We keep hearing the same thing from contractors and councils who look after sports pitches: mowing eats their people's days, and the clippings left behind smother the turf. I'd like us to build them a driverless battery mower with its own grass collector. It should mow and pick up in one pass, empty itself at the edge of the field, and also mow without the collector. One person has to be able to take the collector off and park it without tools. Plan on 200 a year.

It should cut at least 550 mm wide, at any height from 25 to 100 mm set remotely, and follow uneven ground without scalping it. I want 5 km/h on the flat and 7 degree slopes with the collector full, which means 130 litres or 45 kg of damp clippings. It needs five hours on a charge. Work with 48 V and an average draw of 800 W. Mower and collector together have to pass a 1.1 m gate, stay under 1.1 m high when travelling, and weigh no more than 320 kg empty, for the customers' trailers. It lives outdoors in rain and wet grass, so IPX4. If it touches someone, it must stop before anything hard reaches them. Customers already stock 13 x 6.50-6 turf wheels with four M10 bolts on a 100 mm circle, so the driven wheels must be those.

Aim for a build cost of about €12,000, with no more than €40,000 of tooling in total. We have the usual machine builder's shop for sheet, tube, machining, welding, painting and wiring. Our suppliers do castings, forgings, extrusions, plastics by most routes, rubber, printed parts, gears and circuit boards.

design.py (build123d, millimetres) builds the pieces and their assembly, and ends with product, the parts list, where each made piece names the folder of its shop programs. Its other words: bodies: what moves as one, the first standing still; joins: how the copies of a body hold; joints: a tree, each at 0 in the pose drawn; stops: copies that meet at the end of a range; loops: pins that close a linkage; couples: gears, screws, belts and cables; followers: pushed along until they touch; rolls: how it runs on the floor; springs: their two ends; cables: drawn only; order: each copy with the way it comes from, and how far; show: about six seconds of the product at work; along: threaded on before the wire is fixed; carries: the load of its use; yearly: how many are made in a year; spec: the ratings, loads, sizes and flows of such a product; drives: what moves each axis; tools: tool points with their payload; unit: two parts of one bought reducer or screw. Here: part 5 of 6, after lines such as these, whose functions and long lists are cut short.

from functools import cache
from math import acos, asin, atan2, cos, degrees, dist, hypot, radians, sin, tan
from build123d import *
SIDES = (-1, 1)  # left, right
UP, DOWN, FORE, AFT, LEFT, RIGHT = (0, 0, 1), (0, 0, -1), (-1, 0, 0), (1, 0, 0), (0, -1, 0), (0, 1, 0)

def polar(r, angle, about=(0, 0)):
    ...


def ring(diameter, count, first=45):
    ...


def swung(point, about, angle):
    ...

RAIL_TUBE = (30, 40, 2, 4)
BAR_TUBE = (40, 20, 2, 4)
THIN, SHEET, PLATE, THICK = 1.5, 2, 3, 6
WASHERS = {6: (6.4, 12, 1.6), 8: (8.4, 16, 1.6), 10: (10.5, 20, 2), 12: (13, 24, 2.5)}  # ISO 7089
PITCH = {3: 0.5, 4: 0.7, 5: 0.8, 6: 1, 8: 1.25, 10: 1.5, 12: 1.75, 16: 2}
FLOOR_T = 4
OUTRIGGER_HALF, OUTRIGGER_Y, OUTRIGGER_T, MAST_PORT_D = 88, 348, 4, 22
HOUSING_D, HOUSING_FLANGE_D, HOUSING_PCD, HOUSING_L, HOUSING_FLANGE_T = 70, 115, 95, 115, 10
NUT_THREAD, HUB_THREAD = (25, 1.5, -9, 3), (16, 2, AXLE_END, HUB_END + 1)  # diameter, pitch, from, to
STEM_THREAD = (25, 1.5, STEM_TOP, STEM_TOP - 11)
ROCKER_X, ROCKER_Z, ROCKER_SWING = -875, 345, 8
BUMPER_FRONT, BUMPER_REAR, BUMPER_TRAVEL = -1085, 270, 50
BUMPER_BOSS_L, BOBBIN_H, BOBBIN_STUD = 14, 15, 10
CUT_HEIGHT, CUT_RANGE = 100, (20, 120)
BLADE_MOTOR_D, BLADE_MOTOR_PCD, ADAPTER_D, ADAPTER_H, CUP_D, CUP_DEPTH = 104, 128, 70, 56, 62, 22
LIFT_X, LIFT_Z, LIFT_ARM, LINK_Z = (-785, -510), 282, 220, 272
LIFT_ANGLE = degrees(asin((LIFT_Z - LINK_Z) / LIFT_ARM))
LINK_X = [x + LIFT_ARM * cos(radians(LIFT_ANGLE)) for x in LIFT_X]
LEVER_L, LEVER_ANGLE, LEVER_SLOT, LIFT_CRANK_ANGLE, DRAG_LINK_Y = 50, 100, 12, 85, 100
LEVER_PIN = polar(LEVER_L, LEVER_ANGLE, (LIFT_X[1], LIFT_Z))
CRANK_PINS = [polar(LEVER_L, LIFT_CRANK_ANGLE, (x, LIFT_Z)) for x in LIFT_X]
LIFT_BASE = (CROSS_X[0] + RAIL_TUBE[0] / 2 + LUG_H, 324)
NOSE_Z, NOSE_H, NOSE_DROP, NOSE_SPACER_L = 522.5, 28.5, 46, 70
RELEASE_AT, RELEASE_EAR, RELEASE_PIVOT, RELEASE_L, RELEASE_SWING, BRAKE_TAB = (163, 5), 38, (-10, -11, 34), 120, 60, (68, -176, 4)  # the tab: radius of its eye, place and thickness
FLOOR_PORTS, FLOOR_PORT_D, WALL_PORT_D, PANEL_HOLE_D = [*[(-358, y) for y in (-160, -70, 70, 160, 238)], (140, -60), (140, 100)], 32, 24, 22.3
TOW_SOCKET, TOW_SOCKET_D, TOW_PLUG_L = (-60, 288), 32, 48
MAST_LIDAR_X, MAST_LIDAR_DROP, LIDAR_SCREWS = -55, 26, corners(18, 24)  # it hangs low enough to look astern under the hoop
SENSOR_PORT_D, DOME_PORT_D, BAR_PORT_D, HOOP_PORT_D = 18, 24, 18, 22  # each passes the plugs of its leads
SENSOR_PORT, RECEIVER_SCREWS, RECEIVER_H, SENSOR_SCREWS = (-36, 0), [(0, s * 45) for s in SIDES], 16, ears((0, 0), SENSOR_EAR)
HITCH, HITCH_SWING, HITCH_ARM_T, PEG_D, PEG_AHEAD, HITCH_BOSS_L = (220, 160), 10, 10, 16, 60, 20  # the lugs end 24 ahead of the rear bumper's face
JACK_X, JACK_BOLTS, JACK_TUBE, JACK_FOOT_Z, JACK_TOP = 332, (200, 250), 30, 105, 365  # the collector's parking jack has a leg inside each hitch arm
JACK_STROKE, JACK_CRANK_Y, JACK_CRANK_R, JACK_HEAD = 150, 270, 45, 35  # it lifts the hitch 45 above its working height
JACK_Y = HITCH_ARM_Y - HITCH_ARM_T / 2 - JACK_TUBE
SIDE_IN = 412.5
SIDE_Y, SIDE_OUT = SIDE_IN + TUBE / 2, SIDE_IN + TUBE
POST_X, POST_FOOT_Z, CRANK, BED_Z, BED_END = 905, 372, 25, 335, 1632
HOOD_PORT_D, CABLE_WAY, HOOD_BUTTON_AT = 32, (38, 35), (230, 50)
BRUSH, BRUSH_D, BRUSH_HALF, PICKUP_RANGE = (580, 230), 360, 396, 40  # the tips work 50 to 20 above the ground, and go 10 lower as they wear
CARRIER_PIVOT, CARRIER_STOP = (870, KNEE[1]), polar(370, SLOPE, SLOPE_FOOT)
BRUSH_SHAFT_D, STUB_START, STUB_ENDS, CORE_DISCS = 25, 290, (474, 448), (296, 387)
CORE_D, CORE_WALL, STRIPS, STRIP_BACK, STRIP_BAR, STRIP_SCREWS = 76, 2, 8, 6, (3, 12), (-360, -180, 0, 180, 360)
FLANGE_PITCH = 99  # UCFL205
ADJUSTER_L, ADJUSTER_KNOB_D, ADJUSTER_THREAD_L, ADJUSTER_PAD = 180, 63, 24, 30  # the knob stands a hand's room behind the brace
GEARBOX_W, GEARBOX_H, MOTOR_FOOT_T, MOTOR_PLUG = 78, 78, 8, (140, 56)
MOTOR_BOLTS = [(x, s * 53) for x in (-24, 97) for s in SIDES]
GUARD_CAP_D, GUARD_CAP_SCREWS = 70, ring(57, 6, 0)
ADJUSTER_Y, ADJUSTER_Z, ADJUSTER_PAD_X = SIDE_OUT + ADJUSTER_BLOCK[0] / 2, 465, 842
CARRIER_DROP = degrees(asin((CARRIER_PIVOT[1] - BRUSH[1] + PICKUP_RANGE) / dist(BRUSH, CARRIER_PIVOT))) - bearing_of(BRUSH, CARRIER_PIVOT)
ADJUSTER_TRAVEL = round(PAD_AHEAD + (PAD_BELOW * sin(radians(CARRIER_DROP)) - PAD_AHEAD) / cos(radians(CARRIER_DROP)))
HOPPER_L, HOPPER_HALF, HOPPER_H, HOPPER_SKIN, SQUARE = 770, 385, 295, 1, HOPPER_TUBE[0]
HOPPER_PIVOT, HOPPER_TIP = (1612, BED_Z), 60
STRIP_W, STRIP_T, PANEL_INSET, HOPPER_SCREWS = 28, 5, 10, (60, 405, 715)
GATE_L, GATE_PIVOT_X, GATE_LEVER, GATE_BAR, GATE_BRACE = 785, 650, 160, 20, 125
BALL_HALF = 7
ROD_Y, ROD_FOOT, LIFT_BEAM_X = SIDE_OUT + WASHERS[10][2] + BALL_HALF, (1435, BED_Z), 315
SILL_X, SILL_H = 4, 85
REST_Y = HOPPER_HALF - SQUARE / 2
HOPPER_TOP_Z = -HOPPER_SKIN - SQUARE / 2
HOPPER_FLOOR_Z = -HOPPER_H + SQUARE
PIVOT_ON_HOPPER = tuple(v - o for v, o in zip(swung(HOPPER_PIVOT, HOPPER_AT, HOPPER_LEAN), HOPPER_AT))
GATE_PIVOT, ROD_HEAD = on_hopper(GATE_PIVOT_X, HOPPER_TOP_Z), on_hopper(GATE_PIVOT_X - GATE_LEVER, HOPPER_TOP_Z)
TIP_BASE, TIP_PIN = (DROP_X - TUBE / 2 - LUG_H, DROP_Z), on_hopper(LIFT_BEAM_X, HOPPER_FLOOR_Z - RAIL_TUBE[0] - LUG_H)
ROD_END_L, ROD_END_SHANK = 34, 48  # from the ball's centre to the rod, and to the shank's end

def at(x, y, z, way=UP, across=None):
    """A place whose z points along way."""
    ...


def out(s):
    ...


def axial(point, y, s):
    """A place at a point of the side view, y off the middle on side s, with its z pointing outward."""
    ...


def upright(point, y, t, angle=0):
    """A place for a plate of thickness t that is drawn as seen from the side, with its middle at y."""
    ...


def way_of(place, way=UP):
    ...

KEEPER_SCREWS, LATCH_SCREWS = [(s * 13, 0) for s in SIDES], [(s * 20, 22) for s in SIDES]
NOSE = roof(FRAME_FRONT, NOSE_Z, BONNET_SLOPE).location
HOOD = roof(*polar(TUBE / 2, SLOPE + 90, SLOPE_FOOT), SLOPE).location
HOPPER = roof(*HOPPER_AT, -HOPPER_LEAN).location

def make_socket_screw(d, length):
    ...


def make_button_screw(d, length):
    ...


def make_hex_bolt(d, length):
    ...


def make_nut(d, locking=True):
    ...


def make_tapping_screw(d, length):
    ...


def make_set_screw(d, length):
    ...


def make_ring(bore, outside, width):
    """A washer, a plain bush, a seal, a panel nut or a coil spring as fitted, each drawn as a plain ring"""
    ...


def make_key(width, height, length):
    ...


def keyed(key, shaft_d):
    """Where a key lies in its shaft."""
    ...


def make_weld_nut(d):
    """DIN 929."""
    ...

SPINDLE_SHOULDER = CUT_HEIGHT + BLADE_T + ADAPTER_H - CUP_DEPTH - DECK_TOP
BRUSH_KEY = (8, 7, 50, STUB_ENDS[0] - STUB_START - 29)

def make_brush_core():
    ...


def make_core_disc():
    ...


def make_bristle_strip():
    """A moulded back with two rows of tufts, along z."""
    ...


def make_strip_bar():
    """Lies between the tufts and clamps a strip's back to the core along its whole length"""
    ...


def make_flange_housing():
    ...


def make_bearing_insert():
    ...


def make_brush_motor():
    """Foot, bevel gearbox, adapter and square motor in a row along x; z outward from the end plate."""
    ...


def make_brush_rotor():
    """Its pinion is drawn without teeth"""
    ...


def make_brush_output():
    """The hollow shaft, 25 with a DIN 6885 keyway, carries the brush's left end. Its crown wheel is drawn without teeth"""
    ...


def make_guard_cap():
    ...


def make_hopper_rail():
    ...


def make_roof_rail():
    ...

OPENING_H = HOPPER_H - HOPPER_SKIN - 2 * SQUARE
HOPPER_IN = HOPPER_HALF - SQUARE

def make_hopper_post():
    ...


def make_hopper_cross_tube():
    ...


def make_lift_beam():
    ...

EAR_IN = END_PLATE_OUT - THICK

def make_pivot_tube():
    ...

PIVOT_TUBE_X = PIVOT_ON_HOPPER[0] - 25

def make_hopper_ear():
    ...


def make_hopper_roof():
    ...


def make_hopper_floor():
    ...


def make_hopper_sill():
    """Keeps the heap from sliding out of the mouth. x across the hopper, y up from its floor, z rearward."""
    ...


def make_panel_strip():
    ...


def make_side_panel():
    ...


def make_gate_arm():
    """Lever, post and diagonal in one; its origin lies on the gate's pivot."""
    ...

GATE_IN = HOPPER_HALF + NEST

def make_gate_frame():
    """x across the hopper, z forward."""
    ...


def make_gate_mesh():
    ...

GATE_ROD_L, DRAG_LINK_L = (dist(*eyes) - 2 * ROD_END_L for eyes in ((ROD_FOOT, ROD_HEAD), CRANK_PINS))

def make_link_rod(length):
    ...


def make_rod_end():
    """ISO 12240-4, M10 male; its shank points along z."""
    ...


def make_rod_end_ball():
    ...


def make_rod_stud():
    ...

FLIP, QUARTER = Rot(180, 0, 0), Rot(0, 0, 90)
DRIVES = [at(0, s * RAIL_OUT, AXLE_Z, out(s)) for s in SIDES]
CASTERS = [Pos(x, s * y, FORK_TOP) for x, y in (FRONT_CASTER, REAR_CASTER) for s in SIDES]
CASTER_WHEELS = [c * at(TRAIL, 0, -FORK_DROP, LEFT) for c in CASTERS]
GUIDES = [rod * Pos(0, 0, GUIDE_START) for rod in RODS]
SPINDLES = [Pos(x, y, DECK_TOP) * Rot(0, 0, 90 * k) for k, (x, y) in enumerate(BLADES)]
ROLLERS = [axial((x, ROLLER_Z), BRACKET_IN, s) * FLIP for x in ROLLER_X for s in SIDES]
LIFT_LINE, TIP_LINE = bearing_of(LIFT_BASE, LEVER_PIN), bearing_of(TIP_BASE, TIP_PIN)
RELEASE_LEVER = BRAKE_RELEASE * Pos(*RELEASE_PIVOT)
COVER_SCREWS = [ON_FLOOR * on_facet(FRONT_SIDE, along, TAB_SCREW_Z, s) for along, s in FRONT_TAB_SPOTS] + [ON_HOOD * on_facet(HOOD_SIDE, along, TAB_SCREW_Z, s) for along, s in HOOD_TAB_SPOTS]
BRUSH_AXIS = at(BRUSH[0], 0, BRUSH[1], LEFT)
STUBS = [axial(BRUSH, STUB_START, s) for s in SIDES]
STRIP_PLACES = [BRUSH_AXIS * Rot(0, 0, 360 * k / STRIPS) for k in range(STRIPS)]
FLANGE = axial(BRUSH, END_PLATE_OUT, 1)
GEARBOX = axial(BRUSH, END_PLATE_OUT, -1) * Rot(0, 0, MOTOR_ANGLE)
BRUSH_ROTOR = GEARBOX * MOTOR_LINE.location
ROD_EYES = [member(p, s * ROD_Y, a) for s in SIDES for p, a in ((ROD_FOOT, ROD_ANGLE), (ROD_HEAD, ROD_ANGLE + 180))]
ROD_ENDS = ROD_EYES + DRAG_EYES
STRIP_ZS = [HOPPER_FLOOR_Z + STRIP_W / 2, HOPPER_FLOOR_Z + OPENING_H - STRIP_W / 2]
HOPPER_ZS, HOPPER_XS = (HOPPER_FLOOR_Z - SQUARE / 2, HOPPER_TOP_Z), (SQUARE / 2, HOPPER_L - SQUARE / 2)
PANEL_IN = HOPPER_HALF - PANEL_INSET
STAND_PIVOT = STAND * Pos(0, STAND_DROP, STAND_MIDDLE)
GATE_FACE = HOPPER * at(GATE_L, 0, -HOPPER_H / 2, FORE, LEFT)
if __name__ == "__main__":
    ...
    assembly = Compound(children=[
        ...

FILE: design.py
        BRUSH_AXIS * Pos(0, 0, -BRUSH_HALF) * make_brush_core(),  # Brush core-1
        *[axial(BRUSH, y, s) * make_core_disc() for s in SIDES for y in CORE_DISCS],  # Core disc
        *[p * make_bristle_strip() for p in STRIP_PLACES],  # Bristle strip
        *[p * Pos(CORE_D / 2 + STRIP_BACK, 0) * make_strip_bar() for p in STRIP_PLACES],  # Strip bar
        *[p * at(CORE_D / 2 + STRIP_BACK + STRIP_BAR[0], 0, z, AFT) * make_tapping_screw(4.8, 19) for p in STRIP_PLACES for z in STRIP_SCREWS],  # Strip screw
        FLANGE * make_flange_housing(),  # Flange bearing housing-1
        FLANGE * make_bearing_insert(),  # Flange bearing insert-1
        FLANGE * at(0, -BRUSH_SHAFT_D / 2 - 5, 31.5, LEFT) * make_set_screw(6, 5),  # Insert screw-1
        *[FLANGE * at(s * FLANGE_PITCH / 2, 0, -PLATE, DOWN) * make_hex_bolt(12, 35) for s in SIDES],  # Flange bolt
        *[FLANGE * Pos(s * FLANGE_PITCH / 2, 0, 14) * make_ring(*WASHERS[12]) for s in SIDES],  # Flange washer
        *[FLANGE * Pos(s * FLANGE_PITCH / 2, 0, 14 + WASHERS[12][2]) * make_nut(12) for s in SIDES],  # Flange nut
        GEARBOX * make_brush_motor(),  # Brush motor-1
        BRUSH_ROTOR * make_brush_rotor(),  # Brush motor rotor-1
        GEARBOX * make_brush_output(),  # Brush motor output-1
        *[GEARBOX * at(*p, -PLATE, DOWN) * make_weld_nut(8) for p in MOTOR_BOLTS],  # Brush motor nut
        *[GEARBOX * Pos(*p, MOTOR_FOOT_T) * make_ring(*WASHERS[8]) for p in MOTOR_BOLTS],  # Brush motor washer
        *[GEARBOX * Pos(*p, MOTOR_FOOT_T + WASHERS[8][2]) * make_socket_screw(8, 20) for p in MOTOR_BOLTS],  # Brush motor screw
        STUBS[0] * keyed(BRUSH_KEY, BRUSH_SHAFT_D) * make_key(*BRUSH_KEY[:3]),  # Brush key-1
        GEARBOX * Pos(0, 0, GEARBOX_H) * make_guard_cap(),  # Guard cap-1
        *[GEARBOX * Pos(*p, GEARBOX_H + PLATE) * make_button_screw(4, 8) for p in GUARD_CAP_SCREWS],  # Guard cap screw
        # hopper and tailgate
        *[HOPPER * at(0, s * REST_Y, HOPPER_ZS[0], AFT, UP) * make_hopper_rail() for s in SIDES],  # Hopper rail
        *[HOPPER * at(0, s * REST_Y, HOPPER_ZS[1], AFT, UP) * make_roof_rail() for s in SIDES],  # Roof rail
        *[HOPPER * Pos(x, s * REST_Y, HOPPER_FLOOR_Z) * make_hopper_post() for s in SIDES for x in HOPPER_XS],  # Hopper post
        *[HOPPER * at(x, -HOPPER_IN, z, RIGHT) * make_hopper_cross_tube() for z in HOPPER_ZS for x in HOPPER_XS],  # Hopper cross tube
        HOPPER * at(LIFT_BEAM_X, -HOPPER_IN, HOPPER_FLOOR_Z - RAIL_TUBE[0] / 2, RIGHT, UP) * make_lift_beam(),  # Lift beam-1
        HOPPER * at(PIVOT_TUBE_X, -EAR_IN, -HOPPER_H - SQUARE / 2, RIGHT) * make_pivot_tube(),  # Pivot tube-1
        *[HOPPER * upright(PIVOT_ON_HOPPER, s * (EAR_IN + THICK / 2), THICK) * make_hopper_ear() for s in SIDES],  # Hopper ear
        HOPPER * Pos(0, 0, HOPPER_FLOOR_Z) * make_hopper_floor(),  # Hopper floor-1
        HOPPER * at(SILL_X, 0, HOPPER_FLOOR_Z + HOPPER_SKIN, AFT) * make_hopper_sill(),  # Hopper sill-1
        HOPPER * Pos(0, 0, -HOPPER_SKIN) * make_hopper_roof(),  # Hopper roof-1
        *[HOPPER * upright((0, z), s * (PANEL_IN - STRIP_T / 2), STRIP_T) * make_panel_strip() for s in SIDES for z in STRIP_ZS],  # Panel strip
        *[HOPPER * upright((0, HOPPER_FLOOR_Z + OPENING_H / 2), s * (PANEL_IN + THIN / 2), THIN) * make_side_panel() for s in SIDES],  # Side panel
        *[HOPPER * axial((x, z), PANEL_IN + THIN, s) * make_button_screw(5, 8) for s in SIDES for z in STRIP_ZS for x in HOPPER_SCREWS],  # Panel screw
        *[HOPPER * upright((GATE_PIVOT_X, HOPPER_TOP_Z), s * (GATE_IN + THICK / 2), THICK) * make_gate_arm() for s in SIDES],  # Gate arm
        GATE_FACE * make_gate_frame(),  # Gate frame-1
        GATE_FACE * make_gate_mesh(),  # Gate mesh-1
        *[axial(ROD_HEAD, GATE_IN + THICK, s) * make_rod_stud() for s in SIDES],  # Rod stud
        *[p * Pos(0, 0, ROD_END_L) * make_link_rod(GATE_ROD_L) for p in ROD_EYES[::2]],  # Gate rod
        *[p * make_rod_end() for p in ROD_ENDS],  # Rod end
        *[p * at(0, 0, 0, LEFT) * make_rod_end_ball() for p in ROD_ENDS],  # Rod end ball
        *[p * Pos(0, 0, ROD_END_L - 8.4) * make_nut(10, False) for p in ROD_ENDS],  # Rod lock nut
        *[axial(ROD_HEAD, ROD_Y + BALL_HALF, s) * make_hex_bolt(10, 30) for s in SIDES],  # Rod head bolt
        *[axial(ROD_FOOT, ROD_Y + BALL_HALF, s) * make_hex_bolt(10, 55) for s in SIDES],  # Rod foot bolt
        *[axial(ROD_FOOT, SIDE_OUT, s) * make_ring(*WASHERS[10]) for s in SIDES],  # Rod washer
        *[axial(ROD_FOOT, SIDE_IN, s) * FLIP * make_nut(10) for s in SIDES],  # Rod foot nut
    ])


# ---------------------------------------------------------------- the product


def pick(name, *numbers):
    return [f"{name}-{k}" for k in numbers]


def span(name, last, first=1):
    return pick(name, *range(first, last + 1))


def share(k, *names):
    """The copies of each piece, or (piece, copies a set), that belong to set k."""
    counted = [(n, 1) if isinstance(n, str) else n for n in names]
    return [copy for name, per in counted for copy in span(name, per * k, per * (k - 1) + 1)]


def made(material, finish, *names, **more):
    return {n: {"folder": n.lower().replace(" ", "_").replace("-", "_"), "material": material, "finish": finish, **more} for n in names}


def standard(name, *names):
    return {n: {"bought": name} for n in names}


def bought(name, material, finish, threads=None, **grams):
    """Keywords are the pieces, with their grams."""
    pieces = {n.replace("_", " "): {"bought": name, "material": material, "finish": finish, "grams": g} for n, g in grams.items()}
    if threads:
        next(iter(pieces.values()))["threads"] = threads
    return pieces


def grommet(hole, t):
    return {"bought": f"membrane grommet {hole} for {t} mm", "material": "rubber EPDM", "finish": "black rubber", "grams": 2}


def female(d, spots, z0, z1, pitch=None):
    return [{"male": False, "d": d, "pitch": pitch or PITCH[d], "from": [x, y, z0], "to": [x, y, z1]} for x, y in spots]


def male(d, z0, z1, pitch=None):
    return [{"male": True, "d": d, "pitch": pitch or PITCH[d], "from": [0, 0, z0], "to": [0, 0, z1]}]


def radial(d, z, r0, r1):
    return [{"male": False, "d": d, "pitch": PITCH[d], "from": [0, -r0, z], "to": [0, -r1, z]}]


STEEL, STRONG_STEEL, ALUMINIUM, AXIS = "mild steel S235", "structural steel S355", "aluminium 5052-H32", [(0, 0)]
GREY, COVER_GREY, COLLECTOR_GREY, BLACK, ZINC = "#727373 paint", "#939396 plastic", "#767772 paint", "black plastic", "zinc steel"

PIECES = {
    **made(STEEL, GREY, "Rail", "Cross member", "Tie tube", "Floor", "Side plate", "Hitch boss", "Outrigger", "Mast socket", "Lift pad", "Actuator lug", "Cover tab", "Front panel", "Rocker block", "Axle arm",
           "Axle plate", "Front socket", "Rear socket", "Front bumper", "Rear bumper", "Bumper boss", "Guide", "Deck top", "Front skirt", "Rear skirt", "Front roller bracket", "Rear roller bracket", "Bracket web",
           "Skirt band", "Mast gusset", "Mast plate", "Chute", "Chute cheek", "Front deck lug", "Deck lug", "Lift arm", "Lift lever", "Lift crank", "Locating ring", "Socket sleeve", "Plug bracket", "Nose stay", "Nose bracket", "Hoop", "Top bar", "Antenna post", "Dome plate", "Lidar bracket"),
    **made(STRONG_STEEL, GREY, "Hitch peg", "Yoke base", "Yoke cheek", "Stem", "Fork", "Lift tube"),
    **made(STRONG_STEEL, COLLECTOR_GREY, "Slope tube", "Crown tube", "Post", "Crank tube", "Bed rail", "Waist rail", "Brace", "Cross tube", "Drop beam", "Drop post", "Drop bar", "Hitch arm", "Drive plate",
           "Idler plate", "Frame sleeve", "Hopper sleeve"),
    **made(STEEL, COLLECTOR_GREY, "Caster beam", "Rest pad", "Adjuster block", "Hood", "Adjuster pad", "Adjuster gusset", "Carrier tube", "Shroud", "Duct cheek", "Ramp", "Drive stub", "Idler stub", "Brush core", "Core disc",
           "Guard cap", "Hopper rail", "Roof rail", "Hopper post", "Hopper cross tube", "Lift beam", "Pivot tube", "Hopper ear", "Hopper floor", "Hopper sill", "Panel strip", "Gate arm", "Rod stud"),
    **made(STEEL, "#80838b paint", "Hopper roof"),
    **made(STEEL, "#62645f paint", "Gate frame", "Gate rod"),
    **made(STEEL, ZINC, "Wheel spacer", "Flap strip", "Strip bar", "Drag link"),
    **made(STRONG_STEEL, ZINC, "Axle spacer", "Stem spacer", "Hub spacer", "Block sleeve"),
    **made("steel C45", ZINC, "Axle", "Hub", "Rocker pin", "Hitch pin", "Pivot collar", "Roller axle", "Blade adapter", "Bumper rod"),
    **made("wear steel 450 HB", "blackened steel", "Blade"),
    **made("stainless steel 304", "stainless steel", "Bumper spring"),
    **made("aluminium 6061-T6", "aluminium", "Axle housing", "Guard post"),
    **made(ALUMINIUM, "aluminium", "Control box", "Box lid"),
    **made(ALUMINIUM, COLLECTOR_GREY, "Side panel"),
    **made("acetal (POM)", "#77787a plastic", "Anti-scalp wheel"),
    **made("acetal (POM)", BLACK, "Bearing half"),
    **made("ASA", COVER_GREY, "Front cover", "Rear cover", "Nose cap"),
    **made("ASA", "#777874 plastic", "Hood cover"),
    **made("ASA", "#f0f0f0 plastic", "Dome"),
    **made("ASA", "#6c6d6e plastic", "Dome base"),
    **made("rubber EPDM", "black rubber", "Flap"),
    **made("foam", "black rubber", "Lid gasket", "Floor seal", "Panel seal", "Hood seal"),  # closed-cell EPDM, self-adhesive, squeezed by a third
    **made("FR4", "green", "Control board"),
    # Screws in tapped holes and the bearing nuts are fitted with medium thread locker; it is not listed as a join
    **standard("ISO4762 M8x35", "Block screw"), **standard("ISO4762 M8x30", "Housing screw"), **standard("ISO4762 M8x20", "Jack screw", "Brush motor screw"), **standard("ISO4762 M8x16", "Battery screw", "Stand screw"), **standard("ISO4762 M8x12", "Blade motor screw"),
    **standard("ISO4762 M6x12", "Rocker pin screw"), **standard("ISO4762 M5x12", "Guard post screw"),
    **standard("ISO4762 M4x8", "Unit screw", "Latch screw", "Sensor screw", "Hood unit screw"), **standard("ISO4762 M4x6", "Box screw"),
    **standard("ISO4762 M3x12", "Switch screw"), **standard("ISO4762 M3x6", "Board screw", "Lidar screw"), **standard("ISO7380 M5x16", "Flap screw"),
    **standard("ISO7380 M5x8", "Cover screw", "Panel screw"), **standard("ISO7380 M4x12", "Keeper screw"), **standard("ISO7380 M4x10", "Cap screw"), **standard("ISO7380 M4x8", "Light screw", "Guard cap screw"),
    **standard("ISO4017 M12x35", "Flange bolt"), **standard("ISO4017 M10x55", "Rod foot bolt", "Pivot bolt"), **standard("ISO4017 M10x50", "Gate bolt"), **standard("ISO4017 M10x35", "Link bolt", "Crank bolt"),
    **standard("ISO4017 M10x30", "Rod head bolt"), **standard("ISO4017 M10x25", "Blade bolt"), **standard("ISO4017 M10x20", "Roller bolt"), **standard("ISO4017 M10x16", "Wheel bolt"),
    **standard("ISO4017 M6x10", "Mast plate screw"),
    **standard("ISO7040 M16", "Hub nut"), **standard("ISO7040 M12", "Caster nut", "Flange nut", "Stop nut"), **standard("ISO7040 M10", "Pivot nut", "Rod foot nut", "Crank nut"), **standard("ISO7040 M8", "Eye nut"),
    **standard("ISO7040 M5", "Flap nut"), **standard("ISO4032 M10", "Rod lock nut"), **standard("ISO7089 M12", "Flange washer"), **standard("ISO7089 M10", "Rod washer"),
    **standard("ISO7089 M8", "Housing washer", "Block washer", "Brush motor washer"), **standard("CLINCH M5", "Tab nut"),
    **standard("ISO4026 M6x8", "Mast screw"), **standard("ISO4026 M6x5", "Insert screw"), **standard("ISO4026 M5x5", "Antenna screw"),
    **standard("TAPPING 4.8x19", "Strip screw"), **standard("TAPPING 4.8x13", "Hood screw", "Ramp screw"), **standard("TAPPING 4.2x13", "Dome screw", "Receiver screw", "Dome base screw"),
    **standard("TAPPING 3.5x9.5", "Lid screw"), **standard("DIN6799 9", "Rod clip"), **standard("CLINCH M4", "Clinch nut"), **standard("STANDOFF M3x8", "Standoff"),
    **bought("ball bearing 6205-2RS", "steel", "steel", Axle_bearing_inner=40, Axle_bearing_outer=90),
    **standard("BEARING 6005-2RS", "Stem bearing inner", "Stem bearing outer"), **standard("BEARING 6201-2RS", "Wheel bearing inner", "Wheel bearing outer"),
    **bought("planetary gearbox motor 32:1, brushless, 48 V 750 W 3000 rpm, with spring-applied brake and encoder", "steel", "#3a3b3d paint", female(8, ring(HOUSING_PCD, 4), 0, -18),
             Reducer_housing=2400, Reducer_output=800, Wheel_motor_stator=2100, Wheel_motor_rotor=900, Wheel_brake=700, Wheel_encoder=80),
    **bought("sealed brushless blade motor 48 V 1000 W 3200 rpm with Hall sensors", "aluminium", "black paint", female(8, ring(BLADE_MOTOR_PCD, 4), 0, 11), Blade_motor_stator=2000),
    **bought("sealed brushless blade motor 48 V 1000 W 3200 rpm with Hall sensors", "steel", "steel", female(10, AXIS, SPINDLE_SHOULDER - 30, SPINDLE_SHOULDER - 4), Blade_motor_rotor=1300),
    **bought("sealed IP65 right-angle gearbox motor 6:1, hollow shaft 25 with keyway, brushless, 48 V 750 W 3000 rpm, with Hall sensors", "steel", COLLECTOR_GREY, female(4, GUARD_CAP_SCREWS, GEARBOX_H, GEARBOX_H - 8),
             Brush_motor=4000, Brush_motor_rotor=900, Brush_motor_output=650),
    **bought("self-locking screw actuator 12 V 60 W 2500 N, stroke 30, with potentiometer, adjustable end switches and current cut-off", "aluminium", "aluminium", Lift_actuator_case=1000, Lift_actuator_rod=200),
    **bought("self-locking screw actuator 12 V 110 W 3000 N, stroke 175, with potentiometer, adjustable end switches and current cut-off", "aluminium", "aluminium", Tipping_actuator_case=1600, Tipping_actuator_rod=350),
    **bought("self-locking twin-leg screw jack with cross shaft and side crank 1500 N, stroke 150", "steel", ZINC,
             [{"male": False, "d": 8, "pitch": PITCH[8], "from": [0, s * (JACK_Y + JACK_TUBE), z], "to": [0, s * (JACK_Y + JACK_TUBE - 14), z]} for s in SIDES for z in JACK_BOLTS], Jack_body=2100, Jack_leg=1380),
    **bought("folding support leg 1500 N, 285 long, locking up and down", "steel", "black paint", Stand_bracket=300, Stand_leg=380),
    **bought("spring cotter clip DIN 11024, wire 3", "steel", ZINC, Hitch_clip=9),
    **bought("turf wheel 13 x 6.50-6, rim 4 x M10 on PCD 100", "steel", "#d9dadb paint", Drive_rim=1400),
    **bought("turf wheel 13 x 6.50-6, rim 4 x M10 on PCD 100", "rubber NR", "black rubber", Drive_tyre=2400),
    **bought("pneumatic wheel 4.10/3.50-4 with seats for 6201 bearings", "steel", "#d9dadb paint", Caster_rim=600),
    **bought("pneumatic wheel 4.10/3.50-4 with seats for 6201 bearings", "rubber NR", "black rubber", Caster_tyre=900),
    **bought("sealed two-bolt flange bearing UCFL205", "cast iron", "#3a3b3d paint", Flange_bearing_housing=480),
    **bought("sealed two-bolt flange bearing UCFL205", "steel", "steel", radial(6, 31.5, 17, 12.5), Flange_bearing_insert=110),
    **bought("rod end ISO 12240-4 M10", "steel", ZINC, male(10, 20, ROD_END_SHANK), Rod_end=55, Rod_end_ball=15),
    **bought("bristle strip, polypropylene, 792 long", "PP", "#3f4a45 plastic", Bristle_strip=360),
    **bought("double-lip shaft seal 35 x 52 x 7", "rubber NBR", "black rubber", Axle_seal=14),
    **bought("bearing nut KM5 M25 x 1.5", "steel", "steel", female(25, AXIS, 0, 7, 1.5), Bearing_nut=28),
    **bought("key DIN 6885 A 6 x 6 x 36", "steel", "steel", Reducer_key=10), **bought("key DIN 6885 A 8 x 7 x 36", "steel", "steel", Hub_key=15),
    **bought("key DIN 6885 A 6 x 6 x 22", "steel", "steel", Blade_key=6), **bought("key DIN 6885 A 8 x 7 x 50", "steel", "steel", Brush_key=21),
    **bought("flanged plain bush 16 x 18 x 8", "phosphor bronze", "bronze", Pin_bush=6), **bought("flanged plain bush 16 x 18 x 6", "phosphor bronze", "bronze", Pivot_bush=5),
    **bought("plain bush 12 x 14 x 50", "phosphor bronze", "bronze", Guide_bush=17),
    **bought("heavy washer DIN 7349 M16", "steel", ZINC, Hub_washer=48),

    **bought("conical spring washer DIN 6796 M10", "steel", "blackened steel", Blade_washer=6), **bought("slotted spring pin ISO 8752 6 x 16", "steel", "blackened steel", Blade_dowel=2),
    **bought("hexagon bolt ISO 4014 M12 x 160", "steel", ZINC, male(12, -124, -160), Caster_bolt=155), **bought("weld nut DIN 929 M8", "steel", GREY, female(8, AXIS, 0, 6.5), Battery_nut=6),
    **bought("weld nut DIN 929 M6", "steel", GREY, female(6, AXIS, 0, 5), Mast_plate_nut=3), **bought("weld nut DIN 929 M8", "steel", COLLECTOR_GREY, female(8, AXIS, 0, 6.5), Brush_motor_nut=6),
    **bought("rubber bobbin 20 x 15 with two M6 x 10 studs", "rubber NR", "black rubber", male(6, 0, -BOBBIN_STUD) + male(6, BOBBIN_H, BOBBIN_H + BOBBIN_STUD), Bobbin=17),
    **bought("shoulder screw ISO 7379 10 x 30 M8", "steel", "blackened steel", male(8, -30, -43), Eye_screw=32),
    **bought("rubber buffer 20 x 8 with M6 stud", "rubber NR", "black rubber", male(6, 0, -6), Buffer=8),
    **bought("star grip screw M12 x 180, knob 63, with ball end and locking patch", "steel", BLACK, male(12, 0, 6 - ADJUSTER_L), Hand_screw=220),
    **bought("hexagon spacer M4 x 70", "aluminium", "aluminium", male(4, 0, -6) + female(4, AXIS, NOSE_SPACER_L, NOSE_SPACER_L - 10), Cap_spacer=8),
    **bought("tube cap 47", "TPE", BLACK, Socket_cap=8), **bought("tube cap 19", "TPE", BLACK, Lift_tube_plug=2),
    **bought("tube plug 40 x 20", "LDPE", BLACK, Bar_plug=5), **bought("tube plug 40 x 30", "LDPE", BLACK, Rail_plug=7), **bought("tube plug 25 x 25", "LDPE", BLACK, Frame_plug=4),
    **bought("tube plug 80 x 30", "LDPE", BLACK, Beam_plug=14), **bought("self-adhesive vent membrane on a polyester backing 56 x 38", "PET", BLACK, Vent_membrane=1),
    **bought(f"open ring grommet {MAST_PORT_D} for {OUTRIGGER_T} mm", "rubber EPDM", "black rubber", Mast_grommet=2),  # rain that runs into a mast socket drains through it
    "Floor grommet": grommet(FLOOR_PORT_D, FLOOR_T), "Wall grommet": grommet(WALL_PORT_D, THIN), "Panel grommet": grommet(WALL_PORT_D, SHEET),
    "Hood grommet": grommet(HOOD_PORT_D, THIN), "Bar grommet": grommet(BAR_PORT_D, BAR_TUBE[2]), "Dome grommet": grommet(DOME_PORT_D, PLATE + BAR_TUBE[2]), "Sensor grommet": grommet(SENSOR_PORT_D, PLATE),
    **bought("woven wire mesh, wire 0.5, aperture 1, cut 778 x 289", "steel", "#62645f paint", Gate_mesh=470),
    **bought("self-adhesive soft EPDM foam tape 10 x 5, 840 long", "foam", "black rubber", Seam_seal=5),
    **bought("rubber draw latch with T handle", "rubber EPDM", "#2c2c2c rubber", Cover_latch=70),
    **bought("keeper for draw latch", "PA6", BLACK, female(4, KEEPER_SCREWS, 0, 12), Latch_keeper=8),
    **bought("sealed IP67 lithium iron phosphate battery 48 V 105 Ah with protection, thermistor and CAN", "aluminium", "#2b2c2e paint", Battery=48000),
    **bought("potted IP67 brushless motor controller 48 V 50 A with precharge, two-channel safe stop input, CAN, Hall, encoder and brake terminals", "aluminium", "aluminium", Motor_controller=550),
    **bought("potted IP67 converter 48 V to 12 V 20 A", "aluminium", "aluminium", Converter=400),
    **bought("contactor 48 V 200 A with mirror contact, coil 12 V", "PA6-GF30", BLACK, Contactor=450),
    **bought("latching Bowden lever with switch", "PA6-GF30", "#b02a20 plastic", Release_base=110, Release_lever=40),
    **bought("sealed programmable two-channel safety controller 12 V 3 W with speed and direction monitor and CAN", "PA6-GF30", "#d8b020 plastic", Safety_controller=260),
    **bought("potted brake chopper with its resistor, 58 V, 2 kJ a stop", "aluminium", "aluminium", Brake_chopper=480),
    **bought("fuse 125 A 58 V in its holder", "PA6-GF30", BLACK, Main_fuse=90), **bought("fuse 10 A 58 V in its holder", "PA6-GF30", BLACK, Key_fuse=70),
    **bought("fuse 40 A 58 V in its holder", "PA6-GF30", BLACK, Charge_fuse=70), **bought("distribution block with six blade fuses 58 V 40 A", "PA6-GF30", "#b02a20 plastic", Fuse_block=290),
    **bought("bus bar 200 A with ten studs", "PA6-GF30", BLACK, Bus_block=220),
    **bought("sealed IP67 navigation computer 12 V 25 W with CAN, Ethernet and camera input", "aluminium", "black paint", Navigation_computer=450),
    **bought("360 degree lidar sensor 12 V 7 W", "aluminium", "#2b2c2e paint", female(3, LIDAR_SCREWS, 0, 6), Lidar=265),
    **bought("camera 12 V 2 W, fed through its coaxial video lead", "aluminium", "black paint", Camera=70), **bought("inertial unit 12 V 1 W", "aluminium", "#3a3b3d paint", Inertial_unit=60),
    **bought("dual-antenna RTK receiver with modem and inertial input 12 V 4 W", "aluminium", "aluminium", female(4, SENSOR_SCREWS, RECEIVER_H, RECEIVER_H - 8), Receiver=110),
    **bought("GNSS antenna with spigot, and lead with SMA plug", "ASA", "#f0f0f0 plastic", Antenna=300),
    **bought("two-channel inductive safety switch 12 V, sensing distance 8, normally closed", "PBT-GF30", "#d08a20 plastic", Bumper_switch=20),
    **bought("LED light strip 12 V 3 W", "PC", "white plastic", Light=25),
    **bought("emergency stop button 22 mm, two normally closed contacts, M12 plug", "PA6", "#c0281e plastic", male(22, 0, -14, 1.5), Stop_button=50),
    **bought("key switch 22 mm 48 V 10 A", "PA6", BLACK, male(22, 0, -14, 1.5), Key_switch=45),
    **bought("charging socket 58 V 50 A with cap", "PA6", BLACK, male(22, 0, -14, 1.5), Charge_socket=40),
    **bought("sealed keyed socket and plug 48 V 50 A with signal pins and bridging cap", "PA6", BLACK, male(TOW_SOCKET_D, 0, -14, 1.5), Collector_plug=130),
    **bought("panel nut M32 x 1.5", "PA6", BLACK, female(TOW_SOCKET_D, AXIS, 0, 6, 1.5), Plug_nut=4),
    **bought("panel nut M22 x 1.5", "PA6", BLACK, female(22, AXIS, 0, 5, 1.5), Panel_nut=2),
}
for piece, threads in (("Axle", (NUT_THREAD, HUB_THREAD)), ("Stem", (STEM_THREAD,))):
    PIECES[piece]["threads"] = [male(d, z0, z1, pitch)[0] for d, pitch, z0, z1 in threads]

HANDS = ("left", "right")
CORNERS = [f"{end} {hand}" for end in ("front", "rear") for hand in HANDS]
socket = lambda k: f"Front socket-{k}" if k < 3 else f"Rear socket-{k - 2}"
sockets = lambda k: share(k, "Socket cap", ("Stem bearing outer", 2))
guides = lambda k: share(k, "Guide", "Guide bush", "Bumper switch", "Bumper spring", ("Switch screw", 2))
GEARMOTOR = ("Reducer housing", "Reducer output", "Wheel motor stator", "Wheel motor rotor", "Wheel brake", "Wheel encoder")
BRUSH_GEARMOTOR = ["Brush motor-1", "Brush motor rotor-1", "Brush motor output-1"]
BRUSH_STUBS = ["Drive stub-1", "Idler stub-1"]
LIFT_SHAFT = ("Lift tube", ("Lift arm", 2), ("Pivot bush", 2), ("Locating ring", 2), "Lift crank", "Crank bolt", "Crank nut")
SCREWED_TABS = [*span("Cover tab", 4), *span("Cover tab", 10, 7)]  # the other two only locate the rear cover
SIDE_TUBES = ("Slope tube", "Crown tube", "Post", "Crank tube", "Bed rail", "Waist rail", "Brace")

BODIES = {
    "frame": ["Floor-1"],
    **{f"{hand} wheel": share(k, "Axle", "Reducer output", ("Axle bearing inner", 2), "Axle spacer", "Bearing nut", ("Reducer key", 2), "Hub key", "Hub", "Hub washer", "Hub nut", "Drive rim", "Drive tyre", ("Wheel bolt", 4))
       for k, hand in enumerate(HANDS, 1)},
    **{f"{hand} rotor": share(k, "Wheel motor rotor") for k, hand in enumerate(HANDS, 1)},
    "brake release": ["Release lever-1"],
    "front axle": ["Rocker block-1", *share(1, ("Axle arm", 2), ("Axle plate", 2), ("Pin bush", 2), ("Socket sleeve", 2), ("Front socket", 2)), *sockets(1), *sockets(2), *guides(1), *guides(2)],
    **{f"{c} fork": [f"Bearing nut-{k + 2}", *share(k, "Stem", "Fork", ("Stem bearing inner", 2), "Stem spacer", ("Wheel bearing inner", 2), "Hub spacer", ("Wheel spacer", 2), "Caster bolt", "Caster nut")]
       for k, c in enumerate(CORNERS, 1)},
    **{f"{c} caster": share(k, "Caster rim", "Caster tyre", ("Wheel bearing outer", 2)) for k, c in enumerate(CORNERS, 1)},
    "front bumper": ["Front bumper-1", *share(1, ("Bumper boss", 2), ("Bobbin", 2), ("Bumper rod", 2), ("Rod clip", 2))],
    "rear bumper": ["Rear bumper-1", *share(2, ("Bumper boss", 2), ("Bobbin", 2), ("Bumper rod", 2), ("Rod clip", 2))],
    "front lift arms": [*share(1, *LIFT_SHAFT), *pick("Lift tube plug", 1, 3), "Rod end ball-5"],
    "rear lift arms": [*share(2, *LIFT_SHAFT), *span("Lift lever", 2), *pick("Lift tube plug", 2, 4), "Rod end ball-6"],
    "drag link": ["Drag link-1", *share(3, ("Rod end", 2), ("Rod lock nut", 2))],
    "lift actuator": ["Lift actuator case-1"],
    "lift rod": ["Lift actuator rod-1", "Eye screw-4", "Eye nut-4"],
    "deck": ["Deck top-1", "Front skirt-1", "Rear skirt-1", *share(1, "Skirt band", "Chute", ("Chute cheek", 2), ("Front roller bracket", 2), ("Rear roller bracket", 2), ("Bracket web", 2), ("Front deck lug", 2), ("Deck lug", 2), ("Roller axle", 4), ("Roller bolt", 4),
             ("Blade motor stator", 2), ("Blade motor screw", 8), ("Pivot collar", 4), ("Link bolt", 4), ("Pivot nut", 4))],
    **{f"{hand} blade": share(k, "Blade motor rotor", "Blade key", "Blade adapter", ("Blade dowel", 2), "Blade", "Blade washer", "Blade bolt") for k, hand in enumerate(HANDS, 1)},
    **{f"{c} roller": share(k, "Anti-scalp wheel") for k, c in enumerate(CORNERS, 1)},
    "collector": [*share(1, *[(n, 2) for n in SIDE_TUBES], ("Cross tube", 2), "Drop beam", ("Drop post", 2), "Drop bar", "Caster beam", ("Beam plug", 2), ("Frame plug", 6), ("Rest pad", 2), ("Hitch arm", 2), ("Rear socket", 2), "Adjuster block", "Hood",
                         "Ramp", ("Ramp screw", 4), "Jack body", ("Jack screw", 4), "Stand bracket", ("Stand screw", 2), ("Hood grommet", 3), "Hood seal", "Hood cover", ("Hood screw", 8), ("Clinch nut", 4), ("Hood unit screw", 4), ("Pivot bolt", 6), ("Frame sleeve", 8), ("Rod foot bolt", 2), ("Rod washer", 2), ("Rod foot nut", 2)),
                  *share(2, ("Socket sleeve", 2), ("Pin bush", 2), ("Buffer", 2), ("Actuator lug", 2), "Eye screw", "Eye nut", "Converter", ("Standoff", 5), "Control board", ("Board screw", 5), ("Cover screw", 4), ("Tab nut", 4),
                         ("Pivot collar", 4), ("Pivot nut", 4)),
                  *sockets(3), *sockets(4), *span("Cover tab", 10, 7), "Lift pad-5", "Motor controller-5", "Stop button-3", "Panel nut-5", *share(6, ("Pivot collar", 2), ("Pivot nut", 2)), *pick("Rod end ball", 1, 3)],
    "hand screw": ["Hand screw-1", "Stop nut-1"],
    "jack leg": ["Jack leg-1"],
    "rear stand": ["Stand leg-1"],
    "carrier": [*share(1, "Drive plate", "Idler plate", "Adjuster pad", "Adjuster gusset", "Carrier tube", "Shroud", ("Duct cheek", 2), "Flap", "Flap strip", ("Flap screw", 5), ("Flap nut", 5), "Flange bearing housing", ("Flange bolt", 2),
                       ("Flange washer", 2), ("Flange nut", 2), "Brush motor", ("Brush motor nut", 4), ("Brush motor washer", 4), ("Brush motor screw", 4), "Guard cap", ("Guard cap screw", 6)), *pick("Pivot bush", 5, 6)],
    "brush": share(1, "Drive stub", "Idler stub", "Brush core", ("Core disc", 4), ("Bristle strip", STRIPS), ("Strip bar", STRIPS), ("Strip screw", len(STRIP_SCREWS) * STRIPS), "Flange bearing insert", "Insert screw", "Brush key", "Brush motor output"),
    "brush rotor": ["Brush motor rotor-1"],
    "hopper": [*share(1, ("Hopper rail", 2), ("Roof rail", 2), ("Hopper post", 4), ("Hopper cross tube", 4), "Lift beam", "Pivot tube", ("Hopper ear", 2), "Hopper floor", "Hopper sill", "Hopper roof", ("Panel strip", 4),
                      ("Side panel", 2), ("Panel screw", 12), ("Gate bolt", 2), ("Hopper sleeve", 2)), *share(3, ("Actuator lug", 2), "Eye screw", "Eye nut"), *pick("Pivot bush", 7, 8), *share(5, ("Pivot collar", 2), ("Pivot nut", 2))],
    "tailgate": [*share(1, ("Gate arm", 2), "Gate frame", "Gate mesh", ("Rod stud", 2), ("Rod head bolt", 2)), *pick("Pivot bush", 9, 10), *pick("Rod end ball", 2, 4)],
    **{f"{hand} rod": share(k, "Gate rod", ("Rod end", 2), ("Rod lock nut", 2)) for k, hand in enumerate(HANDS, 1)},
    "tipping actuator": ["Tipping actuator case-1"],
    "tipping rod": ["Tipping actuator rod-1"],
}


def joined(how, first, *others):
    return [[first, other, how] for other in others]


def paired(how, firsts, seconds):
    return [[a, b, how] for a, b in zip(firsts, seconds)]


def weld(first, *others):
    """MIG fillets and stitches; TIG on sheet under 2 mm. Sleeves are plug-welded and dressed flush; the mesh is resistance-welded"""
    return joined("weld", first, *others)


JOINS = [
    *[j for k in (1, 2) for j in (
        *weld(f"Rail-{k}", *span("Cross member", 3), "Floor-1", *share(k, "Side plate", "Outrigger"), *pick("Lift pad", k, k + 2)),
        *weld(f"Side plate-{k}", *span("Tie tube", 2), *share(k, "Hitch boss", "Hitch peg"), f"Guide-{k + 2}"),
        *weld(f"Outrigger-{k}", *share(k, "Mast socket", "Mast gusset")), *weld(f"Mast socket-{k}", f"Mast gusset-{k}"),
        *weld(f"Axle plate-{k}", "Rocker block-1", *span("Axle arm", 2), *span("Socket sleeve", 2)),
        *weld(f"Lift tube-{k}", *share(k, ("Lift arm", 2), ("Locating ring", 2), "Lift crank")),
        *weld(f"Chute cheek-{k}", "Chute-1", "Rear skirt-1"),
        *weld(f"Slope tube-{k}", *share(k, "Crown tube", "Waist rail"), "Cross tube-1"),
        *weld(f"Post-{k}", *share(k, "Crown tube", "Crank tube", "Waist rail", "Brace"), "Cross tube-2"),
        *weld(f"Bed rail-{k}", *share(k, "Crank tube", "Brace"), "Drop beam-1", "Caster beam-1"),
        *paired("weld", share(k, ("Frame sleeve", 4)), share(k, "Slope tube", "Crown tube", "Bed rail", "Bed rail")), *weld(f"Roof rail-{k}", f"Hopper sleeve-{k}"),
        *joined("press", f"Lift tube-{k}", *pick("Lift tube plug", k, k + 2)),
        *weld(f"Drop post-{k}", "Drop beam-1", "Drop bar-1"),
        *weld(f"Nose stay-{k}", "Floor-1", "Front panel-1", "Nose bracket-1"),
        *joined("press", f"Rail-{k}", *share(k, ("Rail plug", 2))),
        *paired("press", pick("Frame plug", k, k + 2, k + 4), share(k, "Slope tube", "Bed rail", "Drop post")),
        *weld(BRUSH_STUBS[k - 1], *share(k, ("Core disc", 2))), *weld("Brush core-1", f"Core disc-{2 * k}"),
        *weld(f"Hopper rail-{k}", *share(k, ("Hopper post", 2)), *pick("Hopper cross tube", 1, 2), "Lift beam-1", "Pivot tube-1", f"Panel strip-{2 * k - 1}"),
        *weld(f"Roof rail-{k}", *share(k, ("Hopper post", 2)), *pick("Hopper cross tube", 3, 4), "Hopper roof-1", f"Panel strip-{2 * k}"),
        *weld(f"Gate arm-{k}", "Gate frame-1", f"Rod stud-{k}"),
        *joined("press", f"Axle housing-{k}", f"Axle seal-{k}"),
        *joined("press", f"Axle-{k}", *share(k, ("Axle bearing inner", 2))),
        *joined("press", f"Blade adapter-{k}", *share(k, ("Blade dowel", 2))))],
    *[j for k in (1, 2, 3, 4) for j in (
        *weld(f"Fork-{k}", f"Stem-{k}"),
        *joined("glue", f"Socket sleeve-{k}", socket(k)),  # two-part epoxy, after coating
        *joined("press", socket(k), *sockets(k)),
        *joined("press", f"Caster rim-{k}", *share(k, ("Wheel bearing outer", 2))),
        *joined("press", f"Guide-{k}", f"Guide bush-{k}"))],
    *weld("Cross member-1", "Yoke base-1", "Yoke cheek-2", *pick("Actuator lug", 1, 2)), *weld("Yoke base-1", *span("Yoke cheek", 2)), *weld("Cross member-3", "Plug bracket-1"), *weld("Floor-1", "Front panel-1", *span("Cover tab", 6), *span("Battery nut", 4)),
    *weld("Axle plate-1", *span("Guide", 2)), *weld("Front bumper-1", *pick("Bumper boss", 1, 2)), *weld("Rear bumper-1", *pick("Bumper boss", 3, 4)), *weld("Front panel-1", "Nose bracket-1"),
    *weld("Deck top-1", "Front skirt-1", "Rear skirt-1", *span("Front deck lug", 2), *span("Deck lug", 2)), *weld("Front skirt-1", "Rear skirt-1", "Skirt band-1", *span("Front roller bracket", 2), *span("Rear roller bracket", 2)),
    *weld("Rear skirt-1", "Chute-1", *span("Bracket web", 2)), *paired("weld", span("Bracket web", 2), span("Rear roller bracket", 2)), *weld("Lift tube-2", *span("Lift lever", 2)),
    *weld("Top bar-1", "Hoop-1", "Dome plate-1", *span("Antenna post", 2), *pick("Mast plate nut", 3, 4)), *weld("Hoop-1", *span("Mast plate nut", 2)),
    *weld("Caster beam-1", *pick("Socket sleeve", 3, 4), *span("Rest pad", 2)), *weld("Cross tube-1", *span("Hitch arm", 2)), *weld("Drop bar-1", *pick("Actuator lug", 3, 4)), *weld("Drop beam-1", "Lift pad-5"), *weld("Adjuster block-1", "Post-2", "Brace-2"),
    *weld("Hood-1", *span("Cover tab", 10, 7)), *weld("Drive plate-1", "Carrier tube-1", "Shroud-1", *span("Brush motor nut", 4)), *weld("Idler plate-1", "Carrier tube-1", "Shroud-1", "Adjuster pad-1", "Adjuster gusset-1"),
    *weld("Adjuster pad-1", "Adjuster gusset-1"),
    *weld("Shroud-1", "Carrier tube-1", *span("Duct cheek", 2)), *weld("Hopper sill-1", "Hopper floor-1", *pick("Hopper post", 1, 3)),
    *weld("Gate frame-1", "Gate mesh-1"), *weld("Hopper floor-1", *pick("Hopper cross tube", 1, 2), "Lift beam-1"), *weld("Lift beam-1", *pick("Actuator lug", 5, 6)), *weld("Pivot tube-1", *span("Hopper ear", 2)),
    *paired("press", span("Pin bush", 4), ["Rocker block-1"] * 2 + span("Hitch arm", 2)),
    *paired("press", span("Pivot bush", 10), [*span("Lift arm", 4), "Drive plate-1", "Idler plate-1", *span("Hopper ear", 2), *span("Gate arm", 2)]),
    *joined("press", "Control box-1", *span("Standoff", 5)), *joined("press", "Hood-1", *span("Standoff", 10, 6), *span("Clinch nut", 4)),
    *joined("press", "Nose bracket-1", *span("Clinch nut", 8, 5)), *joined("press", "Dome plate-1", *pick("Clinch nut", 9, 10, 15, 16)), *joined("press", "Front panel-1", *span("Clinch nut", 14, 11)),
    *paired("press", span("Tab nut", 8), SCREWED_TABS),
    *joined("snap", "Top bar-1", *span("Bar grommet", 3), "Dome grommet-1"), *joined("snap", "Dome plate-1", "Sensor grommet-1"), *joined("glue", "Hood-1", "Hood seal-1"),
    *joined("press", "Caster beam-1", *span("Beam plug", 2)), *joined("glue", "Hand screw-1", "Stop nut-1"),  # the stop nut is set with high-strength thread locker
    *joined("glue", "Front panel-1", "Panel seal-1", *span("Vent membrane", 2)), *joined("press", "Top bar-1", *span("Bar plug", 2)), *joined("glue", "Box lid-1", "Lid gasket-1"),
    *paired("snap", span("Mast grommet", 2), span("Outrigger", 2)), *joined("glue", "Front cover-1", "Seam seal-1"), *joined("glue", "Floor-1", "Floor seal-1"),
    *joined("snap", "Floor-1", *span("Floor grommet", 7)), *joined("snap", "Control box-1", *span("Wall grommet", 4)), *joined("snap", "Hood-1", *span("Hood grommet", 3)), *joined("snap", "Front panel-1", "Panel grommet-1"),
    *paired("snap", span("Rod clip", 4), span("Bumper rod", 4)), *paired("snap", span("Hitch clip", 2), span("Hitch pin", 2)),
]


def xyz(point, y=0):
    return [point[0], y, point[1]]


def hinge(name, on, at, axis, moves=None, **more):
    return {"name": name, "type": "hinge", "on": on, "moves": moves or name, "at": list(at), "axis": list(axis), **more}


def slide(name, on, at, axis, travel, moves=None, **more):
    return {"name": name, "type": "slide", "on": on, "moves": moves or name, "at": list(at), "axis": list(axis), "range": travel, **more}


def loop(first, second, at):
    return {"between": [first, second], "at": list(at), "axis": list(RIGHT)}


def lift_stroke(cut):
    turn = LIFT_ANGLE - degrees(asin((LIFT_Z - LINK_Z - cut + CUT_HEIGHT) / LIFT_ARM))
    return round(dist(LIFT_BASE, swung(LEVER_PIN, (LIFT_X[1], LIFT_Z), turn)) - dist(LIFT_BASE, LEVER_PIN), 1)


TIP_STROKE = round(dist(TIP_BASE, swung(TIP_PIN, HOPPER_PIVOT, -HOPPER_TIP)) - dist(TIP_BASE, TIP_PIN), 1)
SCREW_TURNS = ADJUSTER_TRAVEL / PITCH[12] * 360

JOINTS = [
    *[hinge(f"{hand} {part}", "frame", d.position, LEFT) for hand, d in zip(HANDS, DRIVES) for part in ("wheel", "rotor")],
    hinge("brake release", "frame", RELEASE_LEVER.position, FORE, range=[0, RELEASE_SWING], holds_by=["Release lever-1", "Release base-1"]),
    hinge("front axle", "frame", (ROCKER_X, 0, ROCKER_Z), AFT, range=[-ROCKER_SWING, ROCKER_SWING], holds_by="load"),
    hinge("hitch", "frame", xyz(HITCH), RIGHT, "collector", range=[-HITCH_SWING, HITCH_SWING], holds_by="load"),
    slide("parking jack", "collector", (JACK_X, 0, JACK_TOP), DOWN, [0, JACK_STROKE], "jack leg", holds_by=["Jack leg-1", "Jack body-1"]),
    # Folded down before the hitch pins are pulled, the stand catches a full hopper that leans back over the casters
    hinge("rear stand", "collector", STAND_PIVOT.position, FORE, range=[0, 90], holds_by=["Stand leg-1", "Stand bracket-1"]),
    *[hinge(f"{c} fork", on, p.position, UP) for c, p, on in zip(CORNERS, CASTERS, ["front axle"] * 2 + ["collector"] * 2)],
    *[hinge(f"{c} caster", f"{c} fork", p.position, LEFT) for c, p in zip(CORNERS, CASTER_WHEELS)],
    slide("front bumper", "front axle", GUIDES[0].position, AFT, [0, BUMPER_TRAVEL]),
    slide("rear bumper", "frame", GUIDES[2].position, FORE, [0, BUMPER_TRAVEL]),
    *[hinge(f"{end} lift arms", "frame", (x, 0, LIFT_Z), RIGHT) for end, x in zip(("front", "rear"), LIFT_X)],
    hinge("deck", "rear lift arms", (LINK_X[1], 0, LINK_Z), RIGHT),
    hinge("drag link", "rear lift arms", xyz(CRANK_PINS[1], DRAG_LINK_Y), RIGHT),
    hinge("lift actuator", "frame", xyz(LIFT_BASE), RIGHT),
    slide("deck lift", "lift actuator", xyz(LEVER_PIN), xyz(polar(1, LIFT_LINE)), sorted(lift_stroke(cut) for cut in CUT_RANGE), "lift rod"),
    *[hinge(f"{hand} blade", "deck", p.position, DOWN) for hand, p in zip(HANDS, SPINDLES)],
    *[hinge(f"{c} roller", "deck", p.position, LEFT) for c, p in zip(CORNERS, ROLLERS)],
    {"name": "pickup height", "type": "screw", "on": "collector", "moves": "hand screw", "at": [POST_X, ADJUSTER_Y, ADJUSTER_Z], "axis": list(AFT), "pitch": PITCH[12], "range": [0, SCREW_TURNS]},
    hinge("carrier", "collector", xyz(CARRIER_PIVOT), LEFT, range=[0, round(CARRIER_DROP, 1)]),
    hinge("brush", "carrier", xyz(BRUSH), RIGHT),
    hinge("brush rotor", "carrier", BRUSH_ROTOR.position, way_of(BRUSH_ROTOR)),
    hinge("hopper", "collector", xyz(HOPPER_PIVOT), RIGHT),
    hinge("tailgate", "hopper", xyz(GATE_PIVOT), RIGHT),
    *[hinge(f"{hand} rod", "collector", xyz(ROD_FOOT, s * ROD_Y), RIGHT) for hand, s in zip(HANDS, SIDES)],
    hinge("tipping actuator", "collector", xyz(TIP_BASE), RIGHT),
    slide("tipping", "tipping actuator", xyz(TIP_PIN), xyz(polar(1, TIP_LINE)), [0, TIP_STROKE], "tipping rod"),
]


# ---------------------------------------------------------------- order of assembly


def put(copies, way=None, travel=None, **more):
    step = {"put": [copies] if isinstance(copies, str) else list(copies), **more}
    return {**step, "from": list(way), "travel": travel or 60} if way else step


def each(copies, way, travel=None):
    return [put(copy, way, travel) for copy in copies]


def sides(name, first=1, per=1, sign=1, travel=None):
    """The left copies come from the left and the right ones from the right, or with sign -1 from the middle."""
    return [put(span(name, first + per * (k + 1) - 1, first + per * k), out(sign * s), travel) for k, s in enumerate(SIDES)]


def group(name, steps, way=None, travel=None, **more):
    return [{"group": name, "steps": steps}, put("@" + name, way, travel or 400, **more)]


def bearing(name, k):
    return [f"{name} bearing inner-{k}", f"{name} bearing outer-{k}"]


def scaled(way, k):
    return [k * v for v in way]


def drive_steps(k, s):
    o, i = out(s), out(-s)
    housing = [put(f"Axle housing-{k}"), put(bearing("Axle", 2 * k - 1), i), put(f"Axle spacer-{k}", o, 120), put(bearing("Axle", 2 * k), o), put(f"Axle seal-{k}", o), put(f"Axle-{k}", o), put(f"Bearing nut-{k}", i),
               put([f"Reducer key-{2 * k - 1}", f"Hub key-{k}"], AFT), put(f"Reducer key-{2 * k}", FORE)]
    return [put(share(k, *GEARMOTOR), DOWN), *group(f"axle {k}", housing, o), *[put(share(k, (n, 4)), o) for n in ("Housing washer", "Housing screw")],
            *each(share(k, "Hub", "Hub washer", "Hub nut"), o), put(share(k, "Drive rim", "Drive tyre"), o), put(share(k, ("Wheel bolt", 4)), o)]


def caster_steps(k):
    wheel = [put(share(k, "Caster rim", "Caster tyre")), put(bearing("Wheel", 2 * k - 1), LEFT), put(f"Hub spacer-{k}", RIGHT), put(bearing("Wheel", 2 * k), RIGHT),
             *sides("Wheel spacer", 2 * k - 1)]
    fork = [put(f"Fork-{k}"), put(f"Stem-{k}", UP), *group(f"wheel {k}", wheel, DOWN), put(f"Caster bolt-{k}", LEFT, 170), put(f"Caster nut-{k}", RIGHT)]
    cartridge = [put(socket(k)), put(bearing("Stem", 2 * k - 1), DOWN), put(f"Stem spacer-{k}", UP, 130), put(bearing("Stem", 2 * k), UP, 80)]
    return [*group(f"socket {k}", cartridge, DOWN), *group(f"caster {k}", fork, DOWN),
            *each([f"Bearing nut-{k + 2}", f"Socket cap-{k}"], UP, 80)]


def bumper_steps(k, bar, way):
    rods = [put(bar), *[put(share(k, (n, 2)), scaled(way, -1)) for n in ("Bumper boss", "Bobbin", "Bumper rod", "Bumper spring")]]
    return [put(share(k, ("Guide bush", 2)), way), *group(bar[:-2], rods, way), put(f"Rod clip-{2 * k - 1}", way_of(GUIDES[2 * k - 2], AFT), 20), put(f"Rod clip-{2 * k}", way_of(GUIDES[2 * k - 1], AFT), 20),
            put(share(k, ("Bumper switch", 2)), DOWN), put(share(k, ("Switch screw", 4)), DOWN)]


def eye_steps(k, *away):
    """away: where screw and nut go once they are off their axis."""
    if away:
        return [put(f"Eye {part}-{k}", path=[[0, y, 0], *away]) for part, y in (("screw", -50), ("nut", 20))]
    return [put(f"Eye screw-{k}", LEFT), put(f"Eye nut-{k}", RIGHT)]


def along(copies, places, way=UP):
    """Each copy comes along its own z."""
    return [put(copy, way_of(place, way)) for copy, place in zip(copies, places)]


def tab_steps(first, way):
    """Four cover tabs, each with its nut pressed in before it is welded."""
    return [step for k in range(first, first + 4) for step in group(f"tab {k}", [put(SCREWED_TABS[k - 1]), put(f"Tab nut-{k}", way_of(COVER_SCREWS[k - 1], DOWN))], way)]


HOOD_UP, HOPPER_UP, NOSE_UP = way_of(HOOD), way_of(HOPPER), way_of(NOSE)
HOOD_DOWN, HOPPER_DOWN, NOSE_DOWN = way_of(HOOD, DOWN), way_of(HOPPER, DOWN), way_of(NOSE, DOWN)

FRAME_STEPS = [
    put("Rail-1"), put(span("Cross member", 3), UP), put("Rail-2", RIGHT), put(span("Lift pad", 4), DOWN), put([*pick("Actuator lug", 1, 2), "Plug bracket-1"], DOWN), put("Yoke base-1", DOWN), put(span("Yoke cheek", 2), UP),
    *sides("Side plate"), put(span("Tie tube", 2), DOWN), *sides("Hitch boss"), *sides("Hitch peg"), put(pick("Guide", 3, 4), AFT), *sides("Outrigger"), put(span("Mast socket", 2), UP), put(span("Mast gusset", 2), UP),
    put("Floor-1", UP), *group("front panel", [put("Front panel-1"), put(span("Clinch nut", 14, 11), AFT)], UP),
    *tab_steps(1, UP), put(pick("Cover tab", 5, 6), UP), put(span("Nose stay", 2), UP, 200),
    *group("nose bracket", [put("Nose bracket-1"), put(span("Clinch nut", 8, 5), NOSE_DOWN)], path=[[0, 0, -50], [-250, 0, 0]]), put(span("Battery nut", 4), DOWN, 300),
    put(pick("Rail plug", 1, 3), FORE), put(pick("Rail plug", 2, 4), AFT),
]
FRONT_AXLE_STEPS = [
    put("Axle plate-1"), put("Rocker block-1", UP), put(span("Axle arm", 2), UP), put("Axle plate-2", UP), put(span("Socket sleeve", 2), UP), put(pick("Guide", 1, 2), DOWN),
    put("Pin bush-1", FORE), put("Pin bush-2", AFT), *bumper_steps(1, "Front bumper-1", FORE), *caster_steps(1), *caster_steps(2),
]
DECK_STEPS = [
    put("Deck top-1"), *each(["Front skirt-1", "Rear skirt-1", "Skirt band-1"], DOWN), put("Chute-1", AFT), put(span("Chute cheek", 2), AFT), put([*span("Front deck lug", 2), *span("Deck lug", 2)], UP),
    *sides("Front roller bracket"), *sides("Bracket web"), *sides("Rear roller bracket"),
    put(span("Blade motor stator", 2)[:1] + ["Blade motor rotor-1"], UP), put(["Blade motor stator-2", "Blade motor rotor-2"], UP), put(span("Blade motor screw", 8), DOWN),
    *[put(f"Blade key-{k}", way_of(p, AFT), 20) for k, p in enumerate(SPINDLES, 1)], put(span("Blade adapter", 2), DOWN), put(span("Blade dowel", 4), DOWN),
    *[put(span(n, 2), DOWN) for n in ("Blade", "Blade washer", "Blade bolt")],
    *[step for k, p in enumerate(ROLLERS, 1) for step in (*group(f"roller {k}", [put(f"Anti-scalp wheel-{k}"), put(f"Roller axle-{k}", way_of(p))], DOWN), put(f"Roller bolt-{k}", way_of(p, DOWN)))],
]


def lift_shaft_steps(k):
    return [*each(pick("Locating ring", 2 * k, 2 * k - 1), LEFT, 100), put(f"Lift crank-{k}", RIGHT, 200), *sides("Lift arm", 2 * k - 1), *sides("Pivot bush", 2 * k - 1, sign=-1)]


def link_steps(k, rod):
    """A rod with its two rod ends."""
    ends = {n: [put([f"Rod end-{n}", f"Rod end ball-{n}"]), put(f"Rod lock nut-{n}", way_of(ROD_ENDS[n - 1]))] for n in (2 * k - 1, 2 * k)}
    return [put(rod), *[step for n, steps in ends.items() for step in group(f"rod end {n}", steps, way_of(ROD_ENDS[n - 1], DOWN))]]
